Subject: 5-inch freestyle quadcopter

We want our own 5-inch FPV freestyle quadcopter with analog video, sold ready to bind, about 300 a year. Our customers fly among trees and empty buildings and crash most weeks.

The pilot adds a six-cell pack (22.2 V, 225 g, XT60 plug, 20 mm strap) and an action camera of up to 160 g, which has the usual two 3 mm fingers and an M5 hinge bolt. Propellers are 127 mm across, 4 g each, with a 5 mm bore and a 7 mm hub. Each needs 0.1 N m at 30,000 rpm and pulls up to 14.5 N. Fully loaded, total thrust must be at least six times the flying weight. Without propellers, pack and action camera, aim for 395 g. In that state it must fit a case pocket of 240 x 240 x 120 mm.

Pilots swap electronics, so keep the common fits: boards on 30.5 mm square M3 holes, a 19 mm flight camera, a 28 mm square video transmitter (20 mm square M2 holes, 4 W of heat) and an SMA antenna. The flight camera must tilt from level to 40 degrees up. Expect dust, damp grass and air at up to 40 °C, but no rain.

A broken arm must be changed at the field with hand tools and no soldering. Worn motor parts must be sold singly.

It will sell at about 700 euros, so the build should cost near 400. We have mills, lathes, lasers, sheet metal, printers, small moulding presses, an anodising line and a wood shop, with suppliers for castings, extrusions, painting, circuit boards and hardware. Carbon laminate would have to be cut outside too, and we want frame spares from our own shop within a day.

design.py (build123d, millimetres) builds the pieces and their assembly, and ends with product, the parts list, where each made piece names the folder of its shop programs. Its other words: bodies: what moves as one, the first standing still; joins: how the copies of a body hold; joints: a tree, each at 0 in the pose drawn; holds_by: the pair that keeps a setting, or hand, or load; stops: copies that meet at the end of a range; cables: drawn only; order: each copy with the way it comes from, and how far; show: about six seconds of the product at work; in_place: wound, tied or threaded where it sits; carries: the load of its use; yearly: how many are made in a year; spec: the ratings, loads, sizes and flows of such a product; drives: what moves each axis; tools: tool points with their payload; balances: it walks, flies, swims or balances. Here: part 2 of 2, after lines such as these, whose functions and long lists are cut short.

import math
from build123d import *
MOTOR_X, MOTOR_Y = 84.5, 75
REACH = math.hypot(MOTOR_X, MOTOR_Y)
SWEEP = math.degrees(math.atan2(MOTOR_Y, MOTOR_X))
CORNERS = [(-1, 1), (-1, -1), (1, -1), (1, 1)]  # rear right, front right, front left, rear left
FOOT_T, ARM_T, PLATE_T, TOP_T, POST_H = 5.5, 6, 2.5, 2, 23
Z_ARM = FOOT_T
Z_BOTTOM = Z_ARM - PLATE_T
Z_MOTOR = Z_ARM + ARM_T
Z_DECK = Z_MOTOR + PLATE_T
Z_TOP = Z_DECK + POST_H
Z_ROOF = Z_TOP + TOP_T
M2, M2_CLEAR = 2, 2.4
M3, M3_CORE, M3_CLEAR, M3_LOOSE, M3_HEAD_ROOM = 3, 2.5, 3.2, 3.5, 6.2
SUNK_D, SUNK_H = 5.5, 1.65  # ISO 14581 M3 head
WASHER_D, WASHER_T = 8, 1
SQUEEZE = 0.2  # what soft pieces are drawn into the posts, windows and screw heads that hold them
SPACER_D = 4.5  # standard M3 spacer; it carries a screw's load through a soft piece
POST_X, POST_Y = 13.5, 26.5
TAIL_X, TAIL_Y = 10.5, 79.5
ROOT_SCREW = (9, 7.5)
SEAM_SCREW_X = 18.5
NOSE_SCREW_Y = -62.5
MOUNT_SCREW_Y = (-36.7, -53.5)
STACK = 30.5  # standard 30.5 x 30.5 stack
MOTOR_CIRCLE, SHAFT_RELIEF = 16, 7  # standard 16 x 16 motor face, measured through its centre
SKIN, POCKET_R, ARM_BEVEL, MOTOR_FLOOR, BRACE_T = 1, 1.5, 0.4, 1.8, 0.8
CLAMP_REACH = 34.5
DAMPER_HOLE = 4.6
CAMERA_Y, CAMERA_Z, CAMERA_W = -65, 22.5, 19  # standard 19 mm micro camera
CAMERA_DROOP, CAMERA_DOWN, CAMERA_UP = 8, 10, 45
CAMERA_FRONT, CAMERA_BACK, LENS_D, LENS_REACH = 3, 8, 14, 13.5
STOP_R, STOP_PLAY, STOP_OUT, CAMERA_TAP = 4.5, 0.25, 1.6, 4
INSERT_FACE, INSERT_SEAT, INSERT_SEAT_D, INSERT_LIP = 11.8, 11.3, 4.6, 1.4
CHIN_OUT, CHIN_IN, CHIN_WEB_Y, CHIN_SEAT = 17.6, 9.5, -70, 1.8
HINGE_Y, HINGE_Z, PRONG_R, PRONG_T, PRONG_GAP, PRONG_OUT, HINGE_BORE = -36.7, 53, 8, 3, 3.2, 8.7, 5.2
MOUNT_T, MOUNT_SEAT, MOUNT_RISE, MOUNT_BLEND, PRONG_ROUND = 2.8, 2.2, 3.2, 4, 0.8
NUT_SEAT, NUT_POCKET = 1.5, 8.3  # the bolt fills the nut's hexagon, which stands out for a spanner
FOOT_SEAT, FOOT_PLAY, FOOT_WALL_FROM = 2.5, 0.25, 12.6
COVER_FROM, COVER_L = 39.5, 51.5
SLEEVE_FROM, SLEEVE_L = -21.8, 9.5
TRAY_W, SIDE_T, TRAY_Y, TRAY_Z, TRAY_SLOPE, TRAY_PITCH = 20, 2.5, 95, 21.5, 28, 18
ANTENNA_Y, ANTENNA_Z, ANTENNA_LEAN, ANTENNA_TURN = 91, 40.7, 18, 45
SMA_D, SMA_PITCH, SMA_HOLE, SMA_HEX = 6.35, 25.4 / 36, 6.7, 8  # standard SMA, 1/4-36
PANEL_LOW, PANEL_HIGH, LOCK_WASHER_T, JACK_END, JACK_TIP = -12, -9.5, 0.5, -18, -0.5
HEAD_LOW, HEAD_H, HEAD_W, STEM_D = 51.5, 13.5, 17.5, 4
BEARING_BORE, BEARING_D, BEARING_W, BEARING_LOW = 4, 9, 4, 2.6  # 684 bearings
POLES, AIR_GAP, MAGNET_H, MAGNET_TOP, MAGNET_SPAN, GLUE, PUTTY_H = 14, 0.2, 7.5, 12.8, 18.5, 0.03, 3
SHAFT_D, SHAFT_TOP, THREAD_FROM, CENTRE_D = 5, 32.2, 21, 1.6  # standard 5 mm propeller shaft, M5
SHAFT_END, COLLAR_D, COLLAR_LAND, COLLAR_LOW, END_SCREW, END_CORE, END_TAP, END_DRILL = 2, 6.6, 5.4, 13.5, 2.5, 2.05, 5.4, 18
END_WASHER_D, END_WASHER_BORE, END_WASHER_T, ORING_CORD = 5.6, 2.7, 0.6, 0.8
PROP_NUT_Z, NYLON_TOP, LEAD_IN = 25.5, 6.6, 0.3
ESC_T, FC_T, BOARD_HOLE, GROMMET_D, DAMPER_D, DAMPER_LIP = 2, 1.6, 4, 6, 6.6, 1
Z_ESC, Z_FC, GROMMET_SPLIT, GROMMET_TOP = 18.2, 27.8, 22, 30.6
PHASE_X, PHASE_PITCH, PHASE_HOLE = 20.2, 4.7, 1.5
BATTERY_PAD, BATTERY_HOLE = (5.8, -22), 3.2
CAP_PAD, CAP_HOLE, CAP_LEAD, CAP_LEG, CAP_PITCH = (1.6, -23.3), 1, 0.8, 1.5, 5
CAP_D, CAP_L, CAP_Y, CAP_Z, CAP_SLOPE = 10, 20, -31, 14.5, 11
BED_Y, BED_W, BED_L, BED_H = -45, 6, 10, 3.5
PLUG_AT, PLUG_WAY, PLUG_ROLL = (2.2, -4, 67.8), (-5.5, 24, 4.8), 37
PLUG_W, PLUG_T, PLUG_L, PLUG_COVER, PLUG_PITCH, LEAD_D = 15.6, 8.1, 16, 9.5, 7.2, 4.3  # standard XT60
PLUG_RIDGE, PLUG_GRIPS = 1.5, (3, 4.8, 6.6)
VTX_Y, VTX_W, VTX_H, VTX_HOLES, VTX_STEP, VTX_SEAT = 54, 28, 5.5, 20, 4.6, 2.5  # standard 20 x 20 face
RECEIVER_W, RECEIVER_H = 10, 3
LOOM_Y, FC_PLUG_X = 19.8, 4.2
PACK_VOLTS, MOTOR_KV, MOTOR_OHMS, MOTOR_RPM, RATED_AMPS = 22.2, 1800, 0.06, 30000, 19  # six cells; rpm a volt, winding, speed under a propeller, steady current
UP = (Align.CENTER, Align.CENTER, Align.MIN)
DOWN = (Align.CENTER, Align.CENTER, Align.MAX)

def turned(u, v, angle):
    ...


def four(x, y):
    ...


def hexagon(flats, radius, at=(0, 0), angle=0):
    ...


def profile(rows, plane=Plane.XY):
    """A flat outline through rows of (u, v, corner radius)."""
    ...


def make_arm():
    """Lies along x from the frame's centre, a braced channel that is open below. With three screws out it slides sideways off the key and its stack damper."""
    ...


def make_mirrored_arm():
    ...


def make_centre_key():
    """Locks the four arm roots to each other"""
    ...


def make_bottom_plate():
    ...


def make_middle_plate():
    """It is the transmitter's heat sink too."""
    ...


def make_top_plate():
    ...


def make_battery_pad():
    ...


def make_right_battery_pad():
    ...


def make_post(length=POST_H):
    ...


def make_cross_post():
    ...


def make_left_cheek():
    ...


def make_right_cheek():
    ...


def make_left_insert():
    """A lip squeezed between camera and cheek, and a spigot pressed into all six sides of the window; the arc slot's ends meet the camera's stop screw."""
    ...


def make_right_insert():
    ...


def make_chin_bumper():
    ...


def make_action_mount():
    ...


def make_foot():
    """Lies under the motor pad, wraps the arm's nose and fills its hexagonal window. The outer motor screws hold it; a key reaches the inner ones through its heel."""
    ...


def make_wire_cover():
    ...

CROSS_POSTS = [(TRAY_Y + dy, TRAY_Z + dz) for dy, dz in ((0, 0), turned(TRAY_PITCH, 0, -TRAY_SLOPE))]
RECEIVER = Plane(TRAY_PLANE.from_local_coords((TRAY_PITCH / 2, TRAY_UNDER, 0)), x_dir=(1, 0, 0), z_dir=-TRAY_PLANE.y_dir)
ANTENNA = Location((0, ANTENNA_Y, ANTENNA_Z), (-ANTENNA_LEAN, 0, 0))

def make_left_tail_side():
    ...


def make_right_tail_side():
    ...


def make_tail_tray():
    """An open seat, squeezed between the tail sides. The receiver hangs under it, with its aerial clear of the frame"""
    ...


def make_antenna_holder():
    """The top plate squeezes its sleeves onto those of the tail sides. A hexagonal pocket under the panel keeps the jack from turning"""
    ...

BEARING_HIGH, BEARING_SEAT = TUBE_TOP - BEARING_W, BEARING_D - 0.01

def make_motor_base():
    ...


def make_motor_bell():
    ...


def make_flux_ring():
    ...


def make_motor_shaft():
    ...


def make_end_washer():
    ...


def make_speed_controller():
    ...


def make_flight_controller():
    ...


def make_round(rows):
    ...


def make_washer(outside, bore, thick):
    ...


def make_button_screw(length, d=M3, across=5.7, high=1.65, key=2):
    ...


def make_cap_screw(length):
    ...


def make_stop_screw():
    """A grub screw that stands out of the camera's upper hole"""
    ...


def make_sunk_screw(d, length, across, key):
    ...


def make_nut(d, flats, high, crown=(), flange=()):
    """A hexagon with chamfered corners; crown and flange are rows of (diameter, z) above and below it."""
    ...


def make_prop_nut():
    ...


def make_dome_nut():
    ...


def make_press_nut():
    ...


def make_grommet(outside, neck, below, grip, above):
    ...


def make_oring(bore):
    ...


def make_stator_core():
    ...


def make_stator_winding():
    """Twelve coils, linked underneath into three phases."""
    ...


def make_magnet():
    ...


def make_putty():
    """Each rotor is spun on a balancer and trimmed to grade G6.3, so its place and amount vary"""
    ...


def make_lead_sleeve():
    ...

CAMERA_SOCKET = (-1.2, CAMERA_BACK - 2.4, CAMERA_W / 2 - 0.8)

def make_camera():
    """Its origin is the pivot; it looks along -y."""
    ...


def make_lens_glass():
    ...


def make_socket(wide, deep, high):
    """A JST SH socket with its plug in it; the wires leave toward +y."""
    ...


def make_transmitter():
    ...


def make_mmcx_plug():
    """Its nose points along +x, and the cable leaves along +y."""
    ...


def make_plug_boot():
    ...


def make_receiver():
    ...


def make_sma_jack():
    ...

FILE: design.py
def make_antenna_nut():
    with BuildPart() as nut:
        extrude(profile(hexagon(SMA_HEX, 0.4), Plane.XY.offset(-2)), 6)
        Cylinder(3.8, 4.5, align=DOWN)
        with Locations((0, 0, JACK_TIP)):
            Cylinder(SMA_D / 2, 4, align=DOWN, mode=Mode.SUBTRACT)
    return nut.part


def make_antenna_stem():
    return make_round([(0, 4), (7.4, 4), (7.2, 11), (6.3, 13), (6.2, 15), (5.4, 16.5), (5.3, 21.3), (STEM_D, 21.3), (STEM_D, HEAD_LOW - 3), (8, HEAD_LOW - 3), (8, HEAD_LOW - 1.8),
                       (6, HEAD_LOW - 1.5), (6, HEAD_LOW), (2.2, HEAD_LOW), (2.2, HEAD_LOW + HEAD_H / 2), (0, HEAD_LOW + HEAD_H / 2)])


def make_antenna_element():
    """A plain square board, 0.8 mm thick"""
    with BuildPart() as element:
        with Locations((0, 0, HEAD_LOW + HEAD_H / 2)):
            Box(11, 11, 0.8, align=UP)
    return element.part


def antenna_shell(mode):
    """The head's shell: the three-tongued cap (INTERSECT) or the housing that it closes (SUBTRACT)."""
    tongue = [(HEAD_W, -4.6), (HEAD_W, 4.6), turned(4.6 / math.sin(math.pi / 3), 0, 60)]
    with BuildPart() as room:
        extrude(profile(hexagon(HEAD_W - 2, 3.5, angle=30), Plane.XY.offset(HEAD_LOW + 1)), HEAD_H - 2)
        fillet(room.edges().group_by(Axis.Z)[-1], 2.5)
    with BuildPart() as shell:
        extrude(profile(hexagon(HEAD_W, 4.5, angle=30), Plane.XY.offset(HEAD_LOW)), HEAD_H)
        fillet(shell.edges().group_by(Axis.Z)[-1], 3.5)
        fillet(shell.edges().group_by(Axis.Z)[0], 1.2)
        add(room.part, mode=Mode.SUBTRACT)
        with Locations((0, 0, HEAD_LOW)):
            Hole(1.1, 2)
        extrude(profile([turned(u, v, 120 * k) for k in range(3) for u, v in tongue], Plane.XY.offset(HEAD_LOW + 4)), HEAD_H, mode=mode)
    return shell.part


PLUG_AXIS = Vector(PLUG_WAY).normalized()
PLUG_WIDE = Vector(math.cos(math.radians(PLUG_ROLL)), 0, math.sin(math.radians(PLUG_ROLL)))
PLUG = Plane(PLUG_AT, x_dir=PLUG_WIDE - PLUG_AXIS * PLUG_WIDE.dot(PLUG_AXIS), z_dir=PLUG_AXIS)
PLUG_PINS = [(PLUG_PITCH / 2, 0), (-PLUG_PITCH / 2, 0)]  # plus, minus


def plug_section(grow, z):
    w, t = PLUG_W / 2 + grow, PLUG_T / 2 + grow
    return profile([(w, -t, 1), (w, t, 1), (2.6 - w, t, 1.5), (-w, t - 2.6, 1.5), (-w, 2.6 - t, 1.5), (2.6 - w, -t, 1.5)], Plane.XY.offset(z))


def plug_tongues():
    """The cover's two round tongues, which click into the body's faces."""
    with BuildPart() as tongues:
        with BuildSketch(Plane.XZ.offset(PLUG_T / 2 - 0.6), Plane.XZ.offset(-PLUG_T / 2 - 0.3)):
            with Locations((0, PLUG_COVER - 3.3)):
                Circle(4.5)
            with Locations((0, PLUG_COVER)):
                Rectangle(PLUG_W, 4, align=(Align.CENTER, Align.MIN), mode=Mode.INTERSECT)
        extrude(amount=0.9)
    return tongues.part


def make_plug_body():
    with BuildPart() as body:
        extrude(plug_section(0, PLUG_COVER), PLUG_L)
        extrude(plug_section(0.4, PLUG_COVER + PLUG_RIDGE), 0.9)
        add(plug_tongues(), mode=Mode.SUBTRACT)
        extrude(plug_section(-0.8, PLUG_COVER + PLUG_L / 2), PLUG_L / 2, mode=Mode.SUBTRACT)
        with Locations(*PLUG_PINS):
            Cylinder(1.75, PLUG_COVER + PLUG_L, align=UP, mode=Mode.SUBTRACT)
    return body.part


def make_plug_cover():
    with BuildPart() as cover:
        loft([plug_section(-0.7, 0), plug_section(0.3, PLUG_COVER)], ruled=True)
        add(plug_tongues())
        with Locations(*[(0, s * (PLUG_T / 2 - 0.7 + z / PLUG_COVER), z) for s in (-1, 1) for z in PLUG_GRIPS]):
            Box(8, 0.5, 0.7, mode=Mode.SUBTRACT)
        with Locations(*PLUG_PINS):
            Cylinder(LEAD_D / 2 + 0.1, PLUG_COVER, align=UP, mode=Mode.SUBTRACT)
    return cover.part


def make_plug_pin():
    tip = PLUG_COVER + PLUG_L - 1
    return make_round([(0, 5), (4.2, 5), (4.2, PLUG_COVER), (3.5, PLUG_COVER), (3.5, tip - 0.7), (2.3, tip), (0, tip)])


CAN = Plane((0, CAP_Y, CAP_Z), x_dir=(1, 0, 0), z_dir=(0, *turned(-1, 0, CAP_SLOPE)))


def make_capacitor():
    """Slopes down to the nose floor; its legs are cut short for two soft leads."""
    with BuildPart() as capacitor:
        with Locations(CAN):
            Cylinder(CAP_D / 2, CAP_L, align=UP)
        fillet(capacitor.edges().filter_by(GeomType.CIRCLE), 0.7)
        with Locations(CAN):
            with GridLocations(CAP_PITCH, 0, 2, 1):
                Cylinder(CAP_LEAD / 2, CAP_LEG, align=DOWN)
    return capacitor.part


def make_glue_bed():
    """Holds the capacitor on the nose floor"""
    with BuildPart() as bed:
        with BuildSketch(Plane.XY.offset(Z_ARM)):
            with Locations((0, BED_Y)):
                RectangleRounded(BED_W, BED_L, 2)
        extrude(amount=BED_H)
        with Locations(CAN):
            Cylinder(CAP_D / 2, CAP_L, align=UP, mode=Mode.SUBTRACT)
    return bed.part


# ======== Places
PRESS_NUTS = [*four(*ROOT_SCREW), (-SEAM_SCREW_X, 0), (SEAM_SCREW_X, 0)]
POSTS = [(-POST_X, POST_Y), (POST_X, POST_Y), (-TAIL_X, TAIL_Y), (TAIL_X, TAIL_Y)]
TOP_SCREWS = [*POSTS, (-POST_X, -POST_Y), (POST_X, -POST_Y)]
CLAMP_SCREWS = four(POST_X, POST_Y)
MOUNT_SCREWS = [(s * POST_X, y) for s in (-1, 1) for y in MOUNT_SCREW_Y]
VTX_SCREWS = [(x, VTX_Y + y) for x, y in four(VTX_HOLES / 2, VTX_HOLES / 2)]
CHIN_SCREWS = [(-POST_X, NOSE_SCREW_Y), (POST_X, NOSE_SCREW_Y)]
OUTER_SCREWS, INNER_SCREWS = ([turned(MOTOR_CIRCLE / 2, 0, a) for a in (-angle, angle)] for angle in (45, 135))
STACK_SCREWS = four(STACK / 2, STACK / 2)
# y, z of the mouth, the way in, and the depth of those that break into a window
CHEEK_HOLES = [(-POST_Y, Z_TOP, -1, 0), (MOUNT_SCREW_Y[0], Z_TOP, -1, 3.5), (MOUNT_SCREW_Y[1], Z_TOP, -1, 0), (-POST_Y, Z_DECK, 1, 0), (NOSE_SCREW_Y, Z_ARM, 1, 4.5)]
HEADINGS = [math.degrees(math.atan2(sy * MOTOR_Y, sx * MOTOR_X)) for sx, sy in CORNERS]
MOTORS = [Location((sx * MOTOR_X, sy * MOTOR_Y, Z_MOTOR), (0, 0, a)) for (sx, sy), a in zip(CORNERS, HEADINGS)]
CAMERA = Location((0, CAMERA_Y, CAMERA_Z), (CAMERA_DROOP, 0, 0))
OVER = Rotation(180, 0, 0)


def at(places, z):
    return [Location((x, y, z)) for x, y in places]


def sideways(side, x, y, z):
    """A place whose z points out of the aircraft's left (1) or right (-1) side."""
    return Location((side * x, y, z), (0, side * 90, 0))


if __name__ == "__main__":
    arm, mirrored_arm, foot, cover, sleeve = make_arm(), make_mirrored_arm(), make_foot(), make_wire_cover(), make_lead_sleeve()
    post, cross_post, putty = make_post(), make_cross_post(), make_putty()
    foot_seat, chin_seat = FOOT_SEAT + SQUEEZE, CHIN_SEAT + SQUEEZE
    mount_spacer = make_washer(SPACER_D, M3_CLEAR, MOUNT_SEAT - SQUEEZE)
    foot_spacer, chin_spacer = make_washer(SPACER_D, M3_CLEAR, Z_MOTOR - MOTOR_FLOOR - foot_seat), make_washer(SPACER_D, M3_CLEAR, Z_BOTTOM - chin_seat)
    base, bell, ring, shaft, end_washer = make_motor_base(), make_motor_bell(), make_flux_ring(), make_motor_shaft(), make_end_washer()
    core, winding, magnet, oring, prop_nut = make_stator_core(), make_stator_winding(), make_magnet(), make_oring(BEARING_BORE), make_prop_nut()
    inner_ring, outer_ring = make_washer(5.6, BEARING_BORE, BEARING_W), make_round([(5.7, 0.3), (7.6, 0.3), (7.6, 0), (BEARING_D, 0), (BEARING_D, BEARING_W), (7.6, BEARING_W), (7.6, 3.7), (5.7, 3.7)])
    button = {length: make_button_screw(length) for length in (5, 8, 12, 14, 16, 25)}
    end_screw, top_screw = make_button_screw(5, END_SCREW, 4.7, 1.4, 1.5), make_sunk_screw(M3, 6, SUNK_D, 2)
    cap_screw, stop_screw = make_cap_screw(5), make_stop_screw()
    washer, press_nut, stack_nut, pin = make_washer(WASHER_D, M3_CLEAR, WASHER_T), make_press_nut(), make_nut(M3, 5.5, 2.4, [(5.2, 2.4), (5.2, 3.5), (4.4, 4), (M3, 4)]), make_plug_pin()
    damper = make_grommet(DAMPER_D, DAMPER_HOLE, DAMPER_LIP, PLATE_T, DAMPER_LIP)
    short_grommet = make_grommet(GROMMET_D, BOARD_HOLE, Z_ESC - Z_DECK - DAMPER_LIP, ESC_T, GROMMET_SPLIT - Z_ESC - ESC_T)
    tall_grommet = make_grommet(GROMMET_D, BOARD_HOLE, Z_FC - GROMMET_SPLIT, FC_T, GROMMET_TOP - Z_FC - FC_T)
    head = ANTENNA * Rotation(0, 0, ANTENNA_TURN)
    assembly = Compound(children=[
        Location((0, 0, Z_MOTOR)) * make_middle_plate(),  # Middle plate-1
        Location((0, 0, Z_BOTTOM)) * make_bottom_plate(),  # Bottom plate-1
        Location((0, 0, Z_TOP)) * make_top_plate(),  # Top plate-1
        Location((0, 0, Z_ARM)) * make_centre_key(),  # Centre key-1
        *[Location((0, 0, Z_ARM), (0, 0, a)) * arm for a in HEADINGS[1::2]],  # Arm
        *[Location((0, 0, Z_ARM), (0, 0, a)) * mirrored_arm for a in HEADINGS[::2]],  # Mirrored arm
        *[place * press_nut for place in at(PRESS_NUTS, Z_DECK)],  # Press nut
        *[place * washer for place in at(PRESS_NUTS + CLAMP_SCREWS, Z_BOTTOM - WASHER_T)],  # Frame washer
        *[place * OVER * button[14] for place in at(PRESS_NUTS, Z_BOTTOM - WASHER_T)],  # Root screw
        *[place * OVER * button[16] for place in at(CLAMP_SCREWS, Z_BOTTOM - WASHER_T)],  # Clamp screw
        *[place * post for place in at(POSTS, Z_DECK)],  # Post
        *[place * OVER * button[8] for place in at(POSTS[2:], Z_MOTOR)],  # Post screw
        *[place * top_screw for place in at(TOP_SCREWS, Z_ROOF)],  # Top screw
        Location((0, 0, Z_ROOF)) * make_battery_pad(),  # Battery pad-1
        Location((0, 0, Z_ROOF)) * make_right_battery_pad(),  # Right battery pad-1
        make_left_cheek(),  # Left cheek-1
        make_right_cheek(),  # Right cheek-1
        make_left_insert(),  # Left camera insert-1
        make_right_insert(),  # Right camera insert-1
        CAMERA * make_camera(),  # Camera-1
        CAMERA * Location((0, 1 - LENS_REACH, 0), (90, 0, 0)) * make_lens_glass(),  # Camera lens-1
        CAMERA * Location(CAMERA_SOCKET) * make_socket(7.6, 4.8, 3),  # Camera socket-1
        *[CAMERA * sideways(s, CAMERA_W / 2 + STOP_OUT, 0, STOP_R) * stop_screw for s in (-1, 1)],  # Stop screw
        *[sideways(s, INSERT_SEAT - SQUEEZE, CAMERA_Y, CAMERA_Z) * cap_screw for s in (-1, 1)],  # Camera screw
        make_chin_bumper(),  # Chin bumper-1
        *[place * chin_spacer for place in at(CHIN_SCREWS, chin_seat)],  # Chin spacer
        *[place * OVER * button[8] for place in at(CHIN_SCREWS, chin_seat)],  # Chin screw
        make_action_mount(),  # Action camera mount-1
        *[place * mount_spacer for place in at(MOUNT_SCREWS, Z_ROOF)],  # Mount spacer
        *[place * button[8] for place in at(MOUNT_SCREWS, Z_ROOF + MOUNT_SEAT - SQUEEZE)],  # Mount screw
        sideways(1, PRONG_OUT, HINGE_Y, HINGE_Z) * make_sunk_screw(5, 20, 11.2, 3),  # Hinge bolt-1
        sideways(-1, PRONG_OUT - NUT_SEAT, HINGE_Y, HINGE_Z) * Rotation(0, 0, 30) * make_dome_nut(),  # Dome nut-1
        *[motor * Location((0, 0, -Z_MOTOR)) * foot for motor in MOTORS],  # Foot
        *[motor * Location((COVER_FROM - REACH, 0, 0)) * cover for motor in MOTORS],  # Wire cover
        *[motor * Location((SLEEVE_FROM, 0, 0)) * sleeve for motor in MOTORS],  # Lead sleeve
        *[motor * place * OVER * button[5] for motor in MOTORS for place in at(INNER_SCREWS, -MOTOR_FLOOR)],  # Short motor screw
        *[motor * place * foot_spacer for motor in MOTORS for place in at(OUTER_SCREWS, foot_seat - Z_MOTOR)],  # Foot spacer
        *[motor * place * OVER * button[12] for motor in MOTORS for place in at(OUTER_SCREWS, foot_seat - Z_MOTOR)],  # Motor screw
        *[motor * base for motor in MOTORS],  # Motor base
        *[motor * core for motor in MOTORS],  # Stator core
        *[motor * winding for motor in MOTORS],  # Stator winding
        *[motor * Location((0, 0, z)) * outer_ring for motor in MOTORS for z in (BEARING_LOW, BEARING_HIGH)],  # Bearing outer ring
        *[motor * Location((0, 0, z)) * inner_ring for motor in MOTORS for z in (BEARING_LOW, BEARING_HIGH)],  # Bearing inner ring
        *[motor * bell for motor in MOTORS],  # Motor bell
        *[motor * ring for motor in MOTORS],  # Flux ring
        *[motor * Rotation(0, 0, 360 / POLES * k) * magnet for motor in MOTORS for k in range(POLES)],  # Magnet
        *[motor * putty for motor in MOTORS],  # Balancing putty
        *[motor * shaft for motor in MOTORS],  # Motor shaft
        *[motor * Location((0, 0, (SHAFT_END + BEARING_LOW) / 2)) * oring for motor in MOTORS],  # Preload ring
        *[motor * Location((0, 0, SHAFT_END - END_WASHER_T)) * end_washer for motor in MOTORS],  # End washer
        *[motor * Location((0, 0, SHAFT_END - END_WASHER_T)) * OVER * end_screw for motor in MOTORS],  # End screw
        *[motor * Location((0, 0, PROP_NUT_Z)) * prop_nut for motor in MOTORS],  # Propeller nut
        *[place * damper for place in at(STACK_SCREWS, Z_MOTOR)],  # Stack damper
        *[place * OVER * button[25] for place in at(STACK_SCREWS, Z_MOTOR - DAMPER_LIP)],  # Stack screw
        Location((0, 0, Z_ESC)) * make_speed_controller(),  # Speed controller-1
        *[place * short_grommet for place in at(STACK_SCREWS, Z_ESC)],  # Short grommet
        make_capacitor(),  # Capacitor-1
        make_glue_bed(),  # Glue bed-1
        Location((0, 0, Z_FC)) * make_flight_controller(),  # Flight controller-1
        *[place * tall_grommet for place in at(STACK_SCREWS, Z_FC)],  # Tall grommet
        *[place * stack_nut for place in at(STACK_SCREWS, GROMMET_TOP)],  # Stack nut
        PLUG.location * make_plug_body(),  # Battery plug-1
        PLUG.location * make_plug_cover(),  # Battery plug cover-1
        *[PLUG.location * place * pin for place in at(PLUG_PINS, 0)],  # Battery plug pin
        Location((0, VTX_Y, Z_DECK)) * make_transmitter(),  # Video transmitter-1
        Location((VTX_W / 2 - 0.6, VTX_Y, Z_DECK + 2.5), (0, 0, -90)) * make_socket(7, 4.8, 3),  # Transmitter socket-1
        *[place * cap_screw for place in at(VTX_SCREWS, Z_DECK + VTX_SEAT)],  # Transmitter screw
        Location((-VTX_W / 2, VTX_Y, Z_DECK + 2.5)) * make_mmcx_plug(),  # MMCX plug-1
        Location((-VTX_W / 2 - 3.3, VTX_Y + 2.2, Z_DECK + 2.5), (-90, 0, 0)) * make_plug_boot(),  # Plug boot-1
        RECEIVER.location * make_receiver(),  # Receiver-1
        make_left_tail_side(),  # Left tail side-1
        make_right_tail_side(),  # Right tail side-1
        make_tail_tray(),  # Tail tray-1
        *[sideways(1, -TRAY_W / 2, y, z) * cross_post for y, z in CROSS_POSTS],  # Cross post
        *[sideways(s, TRAY_W / 2 + SIDE_T, y, z) * button[8] for s in (-1, 1) for y, z in CROSS_POSTS],  # Tail screw
        make_antenna_holder(),  # Antenna holder-1
        ANTENNA * make_sma_jack(),  # SMA jack-1
        ANTENNA * Location((0, 0, PANEL_HIGH)) * make_washer(9.5, 6.5, LOCK_WASHER_T),  # SMA washer-1
        ANTENNA * Location((0, 0, PANEL_HIGH + LOCK_WASHER_T)) * make_nut(SMA_D, SMA_HEX, 1.8),  # SMA nut-1
        ANTENNA * make_antenna_nut(),  # Antenna coupling-1
        ANTENNA * make_antenna_stem(),  # Antenna stem-1
        head * make_antenna_element(),  # Antenna element-1
        head * antenna_shell(Mode.SUBTRACT),  # Antenna housing-1
        head * antenna_shell(Mode.INTERSECT),  # Antenna cap-1
    ])


# ======== Wiring
def point(p):
    return [round(v, 2) for v in p]


def wire(d, colour, *stations):
    """stations: (place, direction) on the frame, or (place, direction, body)."""
    return {"d": d, "finish": f"{colour} rubber", "through": [[s[2] if len(s) > 2 else "frame", point(s[0]), point(Vector(s[1]).normalized())] for s in stations]}


def phase_wire(sx, sy, k):
    """From a winding, along the arm under its cover, up at the root, round the stack post and down onto its pad, in bends of about three diameters."""
    across, level, loop, enter = (k - 1) * 1.85, Z_ESC + ESC_T + 2.8 + 1.8 * (2 - k), 5.6, 85
    leave, landing = ((225, (1, 0, -0.2)), (230, (1, -0.1, -1)), (265, (1, 1, -0.55)))[k]

    def arm(u, z, rise=0, v=across):
        return (*turned(u, v, SWEEP), Z_MOTOR + z), (*turned(-1, 0, SWEEP), rise)

    def round_post(angle):
        return (*[STACK / 2 + d for d in turned(loop, 0, angle)], level), (*turned(0, 1, angle), 0)

    stations = [arm(REACH - 8.2, 4.2, -1.6, across * 0.95), arm(REACH - 13, 1.25), arm(COVER_FROM + 1.5, 1.4), arm(CLAMP_REACH - 4, 8, 1.9),
                *[round_post(enter + (leave - enter) * step / 3) for step in range(4)], ((PHASE_X, PHASE_PITCH * (0.5 + k), Z_ESC + ESC_T + 1.3), landing)]
    return wire(1.7, "black", *[((sx * p[0], sy * p[1], p[2]), (sx * w[0], sy * w[1], w[2])) for p, w in stations])


def battery_lead(side, colour):
    x, y = side * BATTERY_PAD[0], BATTERY_PAD[1]
    mouth, cup = (PLUG.from_local_coords((side * PLUG_PITCH / 2, 0, z)) for z in (0, 5))
    return wire(LEAD_D, colour, ((x, y, Z_ESC + ESC_T), (0, -0.15, 1)), ((side * 4, -26.5, Z_ROOF), (0, -0.05, 1)), ((side * 3.3 + 1.5, -22.5, 56 + 1.5 * side), (0.05, 0.65, 1)), (mouth, PLUG_AXIS), (cup, PLUG_AXIS))


def capacitor_lead(side, colour):
    """22 AWG silicone wire, sleeved over the leg, so that the stack floats on its dampers and comes out without the capacitor"""
    return wire(1.4, colour, (CAN.from_local_coords((side * CAP_PITCH / 2, 0, 0)), -CAN.z_dir), ((side * CAP_PAD[0], CAP_PAD[1], Z_ESC), (0, 0.4, 1)))


def loom(colours, route):
    """One 30 AWG wire for each colour, side by side at 1 mm; route gives a wire's stations from its offset."""
    return [wire(0.8, colour, *route(k - (len(colours) - 1) / 2)) for k, colour in enumerate(colours)]


def stack_route(o):
    middle, bend = (Z_ESC + ESC_T + Z_FC) / 2, 2.7
    bow = [((o, LOOM_Y + 3 + dy, middle + dz), (0, -dz, dy)) for dy, dz in (turned(bend, 0, angle) for angle in (-90, -30, 30, 90))]
    return [((o, LOOM_Y, Z_ESC + ESC_T + 1.4), (0, 1, 0)), *bow, ((o, LOOM_Y, Z_FC - 1.4), (0, -1, 0))]


def camera_route(o):
    socket = (CAMERA * Location((CAMERA_SOCKET[0] + o, CAMERA_BACK - 0.4, CAMERA_SOCKET[2]))).position
    return [((o, -LOOM_Y, Z_FC - 1.4), (0, -1, 0)), ((o, -29, 25.5), (0, -1, -0.2)), ((5 + o, -41, 21), (0.2, -1, 0)), ((2 + o, -49, 28), (-0.4, -0.7, 1)), (socket, (0, *turned(-1, 0, CAMERA_DROOP)), "camera")]


def transmitter_route(o):
    return [((-FC_PLUG_X + o, LOOM_Y, Z_FC + FC_T + 1.4), (0, 1, 0)), ((-3 + o, 36, 27), (0.3, 1, -0.3)), ((8, VTX_Y - 3 - o, 24), (1, 0.5, -0.1)),
            ((20, VTX_Y - o, 20), (0, 0, -1)), ((VTX_W / 2 + 1.4, VTX_Y - o, Z_DECK + 2.5), (-1, 0, 0))]


def receiver_route(o):
    return [((FC_PLUG_X + o, LOOM_Y, Z_FC + FC_T + 1.4), (0, 1, 0)), ((3.5 + o, 54, 32), (0, 1, -0.1)), ((3.3 + o, 80, 21), (0, 1, -0.6)), ((3 + o, 95, 15.6), (0, 1, -0.3)),
            (RECEIVER.from_local_coords((2.5 + o, 1.5, RECEIVER_H)), -RECEIVER.z_dir)]


JACK_TAIL = (ANTENNA * Location((0, 0, JACK_END))).position
COAX = wire(1.8, "#b98a68", (JACK_TAIL, (0, *turned(0, -1, -ANTENNA_LEAN))), ((-2, 77, 17.5), (-0.6, -1, -0.1)), ((-10.5, 72.6, 17), (-1, -0.3, 0)),
            *[((-VTX_W / 2 - 3.3, VTX_Y + y, Z_DECK + 2.5), (0, -1, 0)) for y in (11.5, 6.7)])


# ======== Product
def copies(name, first, last=None):
    return [f"{name}-{k}" for k in range(first, (last or first) + 1)]


def share(name, count, n):
    """Motor n's copies of a piece that each motor has count of."""
    return copies(name, count * (n - 1) + 1, count * n)


def thread(male, d, pitch, start, end):
    return {"male": male, "d": d, "pitch": pitch, "from": point(start), "to": point(end)}


def made(folder, material, finish, *threads):
    return {"folder": folder, "material": material, "finish": finish, **({"threads": list(threads)} if threads else {})}


def unit(name, material, finish, grams, *threads):
    return {"bought": name, "material": material, "finish": finish, "grams": grams, **({"threads": list(threads)} if threads else {})}


def screw(name, finish="blackened steel"):
    return {"bought": name, "finish": finish}


def put(names, way=None, travel=30):
    return {"put": [names] if isinstance(names, str) else names, **({"from": point(way), "travel": travel} if way else {})}


ABOVE, BELOW, LEFT, RIGHT = (0, 0, 1), (0, 0, -1), (1, 0, 0), (-1, 0, 0)
SKYWARD = (0, *turned(0, 1, -ANTENNA_LEAN))
ROTORS = ["rear right rotor", "front right rotor", "front left rotor", "rear left rotor"]
NUMBERS = range(1, 5)
ARMS = ["Mirrored arm-1", "Arm-1", "Mirrored arm-2", "Arm-2"]
# An arm bears 53 N a mm at its motor, rings at about 170 Hz and bends for good at 330 N
FRAME_ALLOY = "aluminium 7075-T6"
SOFT = "TPU"
CHARCOAL, YELLOW, BLACK_ALU = "#2b2c2e anodised", "#f0cc14 plastic", "black anodised"
STATOR = "wound stator 2306.5, 12 slots, 1800 KV, 25.2 V 35 A"
CAMERA_UNIT = "micro FPV camera 19 mm, analog, 5 V 0.6 W"
VTX_UNIT = "5.8 GHz video transmitter, cased, 20 x 20, 9 V 4 W"
PLUG_UNIT = "XT60H plug, male, 60 A"
ANTENNA_UNIT = "5.8 GHz circular antenna, SMA"


def motor_steps(n):
    """A sleeve through the empty lower seat backs the upper inner ring as the rotor goes in; the lower bearing follows, pushed on both rings with the shaft's end on the anvil."""
    low, high = ([f"Bearing outer ring-{k}", f"Bearing inner ring-{k}"] for k in (2 * n - 1, 2 * n))
    return [{"group": f"rotor {n}", "steps": [put(f"Motor bell-{n}"), put(f"Motor shaft-{n}", BELOW), put(f"Flux ring-{n}", BELOW), put(share("Magnet", POLES, n), BELOW),
                                              put(f"Balancing putty-{n}", BELOW)]},
            {"group": f"motor {n}", "steps": [put(f"Motor base-{n}"), put(high, ABOVE), put([f"Stator core-{n}", f"Stator winding-{n}"], ABOVE), put(f"@rotor {n}", ABOVE), put(low, BELOW),
                                              put(f"Preload ring-{n}", BELOW), put(f"End washer-{n}", BELOW), put(f"End screw-{n}", BELOW)]},
            put(f"@motor {n}", ABOVE), put(share("Short motor screw", 2, n), BELOW), put(f"Foot-{n}", BELOW), put(share("Foot spacer", 2, n), BELOW), put(share("Motor screw", 2, n), BELOW)]


def motor_joins(n):
    # The wire cover sits on double-sided tape
    # The shaft is pressed into the bell with high-strength retaining compound, so that holding the bell holds it against the propeller nut's nylon ring
    # The bearings' inner rings are only a push fit on the ground journal, so that the rotor pulls off by hand
    return [[f"Motor shaft-{n}", f"Motor bell-{n}", "press"], [f"Flux ring-{n}", f"Motor bell-{n}", "glue"], [f"Stator core-{n}", f"Motor base-{n}", "glue"], [f"Wire cover-{n}", ARMS[n - 1], "glue"],
            *[[name, f"Flux ring-{n}", "glue"] for name in [*share("Magnet", POLES, n), f"Balancing putty-{n}"]],
            *[[name, f"Motor base-{n}", "press"] for name in share("Bearing outer ring", 2, n)], *[[name, f"Motor shaft-{n}", "press"] for name in share("Bearing inner ring", 2, n)]]


def spin(turns):
    """Diagonal rotors turn the same way: rear right and front left clockwise."""
    return {name: 360 * t * way for name, t, way in zip(ROTORS, turns, (-1, 1, -1, 1))}


product = {
    "name": "5-inch FPV freestyle quadcopter",
    "yearly": 300,
    "pieces": {
        "Middle plate": made("middle_plate", "aluminium 6061-T6", CHARCOAL),  # ductile, so that it flows into the press nuts' undercuts
        "Bottom plate": made("bottom_plate", FRAME_ALLOY, CHARCOAL),
        "Top plate": made("top_plate", FRAME_ALLOY, CHARCOAL),
        "Centre key": made("centre_key", FRAME_ALLOY, CHARCOAL),
        "Arm": made("arm", FRAME_ALLOY, CHARCOAL),
        "Mirrored arm": made("mirrored_arm", FRAME_ALLOY, CHARCOAL),
        "Post": made("post", "aluminium 6061-T6", BLACK_ALU),
        "Cross post": made("cross_post", "aluminium 6061-T6", BLACK_ALU),
        "Battery pad": made("battery_pad", "rubber CR", "#333435 rubber"),
        "Right battery pad": made("right_battery_pad", "rubber CR", "#333435 rubber"),  # mirrors the left one
        "Left cheek": made("left_cheek", "aluminium 7075-T6", BLACK_ALU),
        "Right cheek": made("right_cheek", "aluminium 7075-T6", BLACK_ALU),
        "Left camera insert": made("left_insert", SOFT, "#2e2e33 plastic"),
        "Right camera insert": made("right_insert", SOFT, "#2e2e33 plastic"),
        "Chin bumper": made("chin_bumper", SOFT, YELLOW),
        "Action camera mount": made("action_mount", SOFT, YELLOW),
        "Foot": made("foot", SOFT, YELLOW),
        "Left tail side": made("left_tail_side", SOFT, YELLOW),
        "Right tail side": made("right_tail_side", SOFT, YELLOW),
        "Tail tray": made("tail_tray", SOFT, YELLOW),
        "Antenna holder": made("antenna_holder", SOFT, YELLOW),
        "Wire cover": made("wire_cover", "PC", "#3d3b39 plastic"),  # smoked, so that the wires show through
        "Motor base": made("motor_base", "aluminium 7075-T6", BLACK_ALU),
        "Motor bell": made("motor_bell", "aluminium 6061-T6", "#2f3134 anodised"),  # it does not crack under the shaft's lasting press
        "Flux ring": made("flux_ring", "structural steel S355", "blackened steel"),
        "Motor shaft": made("motor_shaft", "stainless steel 420", "#74767a stainless steel"),
        "End washer": made("end_washer", "brass C360", "brass"),
        "Speed controller": made("speed_controller", "FR4", "black plastic"),
        "Flight controller": made("flight_controller", "FR4", "black plastic"),
        "Stator core": unit(STATOR, "electrical steel", "#35503c paint", 9.3),
        "Stator winding": unit(STATOR, "copper", "copper", 4.5),
        "Magnet": unit("arc magnet N52H 7.5 x 4 x 0.8", "neodymium", "nickel", 0.17),
        "Balancing putty": unit("two-part epoxy balancing putty", "resin", "#3a62a8 plastic", 0.01),
        "Bearing outer ring": {"bought": "BEARING 684"},
        "Bearing inner ring": {"bought": "BEARING 684"},
        "Preload ring": {"bought": "ORING 4x0.8"},
        "End screw": screw("ISO7380 M2.5x5"),
        "Propeller nut": unit("flanged nylon-insert lock nut M5", "steel", "blackened steel", 1.7, thread(False, SHAFT_D, 0.8, (0, 0, 0), (0, 0, NYLON_TOP))),  # parked on its nylon ring; in use it clamps a 7 mm hub
        "Motor screw": screw("ISO7380 M3x12"),
        "Short motor screw": screw("ISO7380 M3x5"),
        "Foot spacer": unit("aluminium round spacer M3 x 7, plain, outside 4.5", "aluminium", "aluminium", 0.15),
        "Chin spacer": unit("aluminium round spacer M3 x 1, plain, outside 4.5", "aluminium", "aluminium", 0.02),
        "Mount spacer": unit("aluminium round spacer M3 x 2, plain, outside 4.5", "aluminium", "aluminium", 0.04),
        "Lead sleeve": unit("heat-shrink sleeve 5 x 10", "rubber", "black rubber", 0.05),
        "Press nut": {"bought": "CLINCH M3"},
        "Frame washer": unit("aluminium washer M3, 8 x 1", "aluminium", BLACK_ALU, 0.11),
        "Root screw": screw("ISO7380 M3x14"),
        "Clamp screw": screw("ISO7380 M3x16"),
        "Post screw": screw("ISO7380 M3x8"),
        "Chin screw": screw("ISO7380 M3x8"),
        "Tail screw": screw("ISO7380 M3x8"),
        "Mount screw": screw("ISO7380 M3x8"),
        "Top screw": unit("countersunk socket screw M3x6, head to ISO 14581", "steel", "blackened steel", 0.36, thread(True, M3, 0.5, (0, 0, -SUNK_H), (0, 0, -6))),
        "Hinge bolt": screw("ISO10642 M5x20", "stainless steel"),
        "Dome nut": screw("DIN1587 M5", "chrome"),
        "Camera screw": screw("ISO4762 M2x5", "stainless steel"),
        "Stop screw": screw("ISO4026 M2x4"),
        "Transmitter screw": screw("ISO4762 M2x5"),
        "Stack screw": screw("ISO7380 M3x25"),
        "Stack nut": screw("ISO10511 M3"),
        "Stack damper": unit("silicone damper grommet M3 for a 2.5 mm plate", "silicone", "#e6d9a0 rubber", 0.08),
        "Short grommet": unit("silicone stack grommet M3 x 7", "silicone", "#dcc81e rubber", 0.15),

        "Tall grommet": unit("silicone stack grommet M3 x 8.6", "silicone", "#dcc81e rubber", 0.18),
        "Capacitor": unit("low-ESR electrolytic capacitor 1000 uF 35 V, 10 x 20", "aluminium", "#3c3d24 plastic", 2.8),
        "Glue bed": unit("elastic polyurethane adhesive, 0.15 ml", "rubber", "black rubber", 0.15),
        "Battery plug": unit(PLUG_UNIT, "PA6", "#f2b21c plastic", 1.4),
        "Battery plug cover": unit(PLUG_UNIT, "PA6", "#55565a plastic", 0.7),
        "Battery plug pin": unit(PLUG_UNIT, "brass", "gold", 1.2),
        "Camera": unit(CAMERA_UNIT, "ABS", "black plastic", 8.2, *[thread(False, M2, 0.4, (s * CAMERA_W / 2, 0, z), (s * (CAMERA_W / 2 - CAMERA_TAP), 0, z)) for s in (-1, 1) for z in (0, STOP_R)]),
        "Camera lens": unit(CAMERA_UNIT, "glass", "#20242c plastic", 0.06),
        "Camera socket": unit(CAMERA_UNIT, "PA6", "#e8e0d0 plastic", 0.2),
        "Video transmitter": unit(VTX_UNIT, "aluminium", "#80706a anodised", 9),
        "Transmitter socket": unit(VTX_UNIT, "PA6", "#e8e0d0 plastic", 0.2),
        "MMCX plug": unit("MMCX right-angle crimp plug", "brass", "gold", 0.7),
        "Plug boot": unit("heat-shrink sleeve 3.5 x 9", "rubber", "black rubber", 0.04),
        "Receiver": unit("2.4 GHz radio receiver with ceramic aerial, 5 V 0.5 W", "FR4", "black plastic", 0.6),
        "SMA jack": unit("SMA bulkhead crimp jack", "brass", "gold", 2.6, thread(True, SMA_D, SMA_PITCH, (0, 0, PANEL_LOW), (0, 0, JACK_TIP))),
        "SMA washer": unit("SMA toothed lock washer 9.5 x 6.5", "brass", "gold", 0.12),
        "SMA nut": unit("SMA panel nut 1/4-36", "brass", "gold", 0.35, thread(False, SMA_D, SMA_PITCH, (0, 0, 0), (0, 0, 1.8))),
        "Antenna coupling": unit(ANTENNA_UNIT, "brass", "#a8956a anodised", 2.4, thread(False, SMA_D, SMA_PITCH, (0, 0, -4.5), (0, 0, JACK_TIP))),
        "Antenna stem": unit(ANTENNA_UNIT, "PVC", "black plastic", 2.8),
        "Antenna element": unit(ANTENNA_UNIT, "FR4", "copper", 0.3),
        "Antenna housing": unit(ANTENNA_UNIT, "PC", "black plastic", 0.9),
        "Antenna cap": unit(ANTENNA_UNIT, "PC", "#dcc81e plastic", 0.5),
    },
    "bodies": {
        "frame": ["Middle plate-1"],
        **{name: [*[f"{piece}-{n}" for piece in ("Motor bell", "Flux ring", "Balancing putty", "Motor shaft", "Preload ring", "End washer", "End screw", "Propeller nut")], *share("Magnet", POLES, n), *share("Bearing inner ring", 2, n)]
           for n, name in zip(NUMBERS, ROTORS)},
        "camera": ["Camera-1", "Camera lens-1", "Camera socket-1", *copies("Camera screw", 1, 2), *copies("Stop screw", 1, 2)],
    },
    # Motor, end, mount and frame screws have medium threadlocker, and the transmitter has thermal paste; neither is listed
    # The camera and stop screws go in dry and have a nylon locking patch, which does not crack the camera's ABS case
    # The pads are self-adhesive, the receiver sits on foam tape, and the MMCX plug clicks in on its own spring ring
    "joins": [*[join for n in NUMBERS for join in motor_joins(n)], *[[name, "Middle plate-1", "press"] for name in copies("Press nut", 1, 6)],
              *[[name, "Top plate-1", "glue"] for name in ("Battery pad-1", "Right battery pad-1")], ["Receiver-1", "Tail tray-1", "glue"],
              *[[f"{side} camera insert-1", f"{side} cheek-1", "press"] for side in ("Left", "Right")], *[["Tail tray-1", name, "press"] for name in copies("Cross post", 1, 2)],
              *[[name, post, "press"] for side, post in (("Right", "Post-3"), ("Left", "Post-4")) for name in (f"{side} tail side-1", "Antenna holder-1")],
              *[["Glue bed-1", name, "glue"] for name in ("Capacitor-1", "Bottom plate-1")], ["MMCX plug-1", "Video transmitter-1", "press"]],
    "joints": [*[{"name": name, "type": "hinge", "on": "frame", "moves": name, "at": point(motor.position), "axis": [0, 0, 1]} for name, motor in zip(ROTORS, MOTORS)],
               {"name": "camera tilt", "type": "hinge", "on": "frame", "moves": "camera", "at": [0, CAMERA_Y, CAMERA_Z], "axis": [-1, 0, 0],
                "range": [CAMERA_DROOP - CAMERA_DOWN, CAMERA_DROOP + CAMERA_UP], "holds_by": ["Camera screw-2", "Left camera insert-1"]}],
    "stops": [{"joint": "camera tilt", "at": end, "between": ["Stop screw-2", "Left camera insert-1"]} for end in (CAMERA_DROOP - CAMERA_DOWN, CAMERA_DROOP + CAMERA_UP)],
    # 1800 rpm a volt gives 5.3 mN m an ampere: 19 A steady, 35 A peak, 30,000 rpm under a propeller
    "drives": [{"joint": name, "by": [f"Stator core-{n}", f"Flux ring-{n}"], "rated": 0.1, "peak": 0.185, "speed": 180000} for n, name in zip(NUMBERS, ROTORS)],
    "tools": [{"on": "Action camera mount-1", "at": [0, HINGE_Y, HINGE_Z], "payload_kg": 0.16}],
    "balances": True,
    # Rails
    #   VBAT  six-cell pack, 22.2 V (25.2 full), 8 A in a hover, 61 A with all four motors at their steady 19 A, 140 A at most in a burst, then cut to 60 A by the flight controller
    #         XT60 plug, two 12 AWG leads, speed controller J1; capacitor C1 on two 22 AWG leads; U12 clamps surges at 33 V, under the transistors' 40 V
    #         the pilot brings the pack; there is no switch or fuse, so the plug isolates it, and its current and voltage go to the goggles
    #   +12V  speed controller step-down converter U9, 90 mA: gate drivers and U10;  +3V3  speed controller U10, 30 mA: its four processors
    #   +9V   flight controller U7, 0.6 A: video transmitter;  +5V  flight controller U6 or USB (clamped by U9), each through a diode, 0.6 A: camera, receiver, U8
    #   +3V3  flight controller U8, 0.2 A: processor, gyro, barometer, log memory, text overlay
    # Loads
    #   motors 1 to 4      speed controller channels 1 to 4, six transistors each, 35 A peak; three 20 AWG wires each to pads J11 to J43
    #   rotor position     back voltage of the idle phase, through dividers on the same wires; there are no encoders or brakes
    #   flight controller  eight-wire loom from speed controller J2 to its own J2: VBAT, two grounds, four throttles, current; the throttles carry the speed controller's temperature back
    #   camera             three wires from J3: 5 V, ground, video
    #   video transmitter  four wires from J4: 9 V, ground, video, data, in a five-way plug, so that it and the receiver's cannot be swapped; coaxial tail to the antenna
    #   receiver           four wires from J5: 5 V, ground, serial both ways; its arm switch and failsafe stop all four motors
    "cables": [battery_lead(1, "#c8382c"), battery_lead(-1, "black"), capacitor_lead(1, "#c8382c"), capacitor_lead(-1, "black"), *[phase_wire(sx, sy, k) for sx, sy in CORNERS for k in range(3)],
               *loom(["black", "yellow", "white", "white", "white", "white", "red", "black"], stack_route), *loom(["red", "black", "yellow"], camera_route),
               *loom(["red", "black", "yellow", "green"], transmitter_route), *loom(["red", "black", "white", "green"], receiver_route), COAX],
    # The battery plug is soldered on with the power board and passed up through the top plate's window; it is listed late
    "order": [
        put("Middle plate-1"), put(copies("Press nut", 1, 6), ABOVE), put(copies("Stack damper", 1, 4), ABOVE), put(copies("Stack screw", 1, 4), BELOW),
        put("Centre key-1", BELOW), *[put(name, BELOW) for name in ARMS], put("Bottom plate-1", BELOW),
        put(copies("Frame washer", 1, 6), BELOW), put(copies("Root screw", 1, 6), BELOW),
        put(copies("Post", 1, 4), ABOVE), put(["Frame washer-7", "Frame washer-10"], BELOW), put(["Clamp screw-1", "Clamp screw-4", *copies("Post screw", 1, 2)], BELOW),
        *[step for n in NUMBERS for step in motor_steps(n)], put(copies("Lead sleeve", 1, 4), ABOVE),
        put(["Video transmitter-1", "Transmitter socket-1"], ABOVE), put(copies("Transmitter screw", 1, 4), ABOVE), put("MMCX plug-1", RIGHT, 10), put("Plug boot-1", (0, 1, 0), 8),
        {"put": ["Glue bed-1"], "in_place": "poured"}, put("Capacitor-1", ABOVE),
        {"group": "power board", "steps": [put("Speed controller-1"), put(copies("Short grommet", 1, 4), ABOVE)]}, put("@power board", ABOVE),
        put(copies("Wire cover", 1, 4), ABOVE),
        {"group": "control board", "steps": [put("Flight controller-1"), put(copies("Tall grommet", 1, 4), BELOW)]}, put("@control board", ABOVE), put(copies("Stack nut", 1, 4), ABOVE),
        {"group": "cage", "steps": [put(["Camera-1", "Camera lens-1", "Camera socket-1"]), put("Stop screw-2", LEFT), put("Stop screw-1", RIGHT), put("Left camera insert-1", LEFT), put("Right camera insert-1", RIGHT),
                                    put("Camera screw-2", LEFT), put("Camera screw-1", RIGHT), put("Left cheek-1", LEFT), put("Right cheek-1", RIGHT)]}, put("@cage", (0, -1, 0), 60),
        put(copies("Frame washer", 8, 9), BELOW), put(copies("Clamp screw", 2, 3), BELOW), put("Chin bumper-1", BELOW), put(copies("Chin spacer", 1, 2), BELOW), put(copies("Chin screw", 1, 2), BELOW),
        {"group": "tail", "steps": [put("Tail tray-1"), put("Receiver-1", RECEIVER.z_dir), put(copies("Cross post", 1, 2), LEFT), put("Left tail side-1", LEFT), put("Right tail side-1", RIGHT),
                                    put(copies("Tail screw", 3, 4), LEFT), put(copies("Tail screw", 1, 2), RIGHT)]}, put("@tail", ABOVE, 40),
        {"group": "antenna foot", "steps": [put("Antenna holder-1"), put("SMA jack-1", [-v for v in SKYWARD]), put("SMA washer-1", SKYWARD), put("SMA nut-1", SKYWARD)]}, put("@antenna foot", ABOVE),
        put("Top plate-1", ABOVE), put(copies("Top screw", 1, 6), ABOVE), put(["Battery pad-1", "Right battery pad-1"], ABOVE),
        put("Action camera mount-1", ABOVE), put(copies("Mount spacer", 1, 4), ABOVE), put(copies("Mount screw", 1, 4), ABOVE), put("Dome nut-1", RIGHT), put("Hinge bolt-1", LEFT),
        put(["Battery plug-1", "Battery plug cover-1", *copies("Battery plug pin", 1, 2)], ABOVE),
        put([f"Antenna {part}-1" for part in ("coupling", "stem", "element", "housing", "cap")], SKYWARD), put(copies("Propeller nut", 1, 4), ABOVE),
    ],
    "show": [{"move": {"camera tilt": CAMERA_DROOP + 35}, "seconds": 1.2}, {"move": spin((1, 1, 1, 1)), "seconds": 1.2}, {"move": spin((5, 5, 5, 5)), "seconds": 1.6, "steady": True},
             {"move": spin((10, 7, 7, 10)), "seconds": 1.2, "steady": True}, {"move": {**spin((11, 8, 8, 11)), "camera tilt": 0}, "seconds": 1.2}],
    "carries": [{"on": ["Top plate-1"], "newtons": 25}],
    "spec": {"grams": 395,
             "volts": PACK_VOLTS,
             "loads": [{"on": f"Motor base-{n}", "newtons": 14.5, "way": [0, 0, 1], "at": point(motor.position)} for n, motor in zip(NUMBERS, MOTORS)]},
}
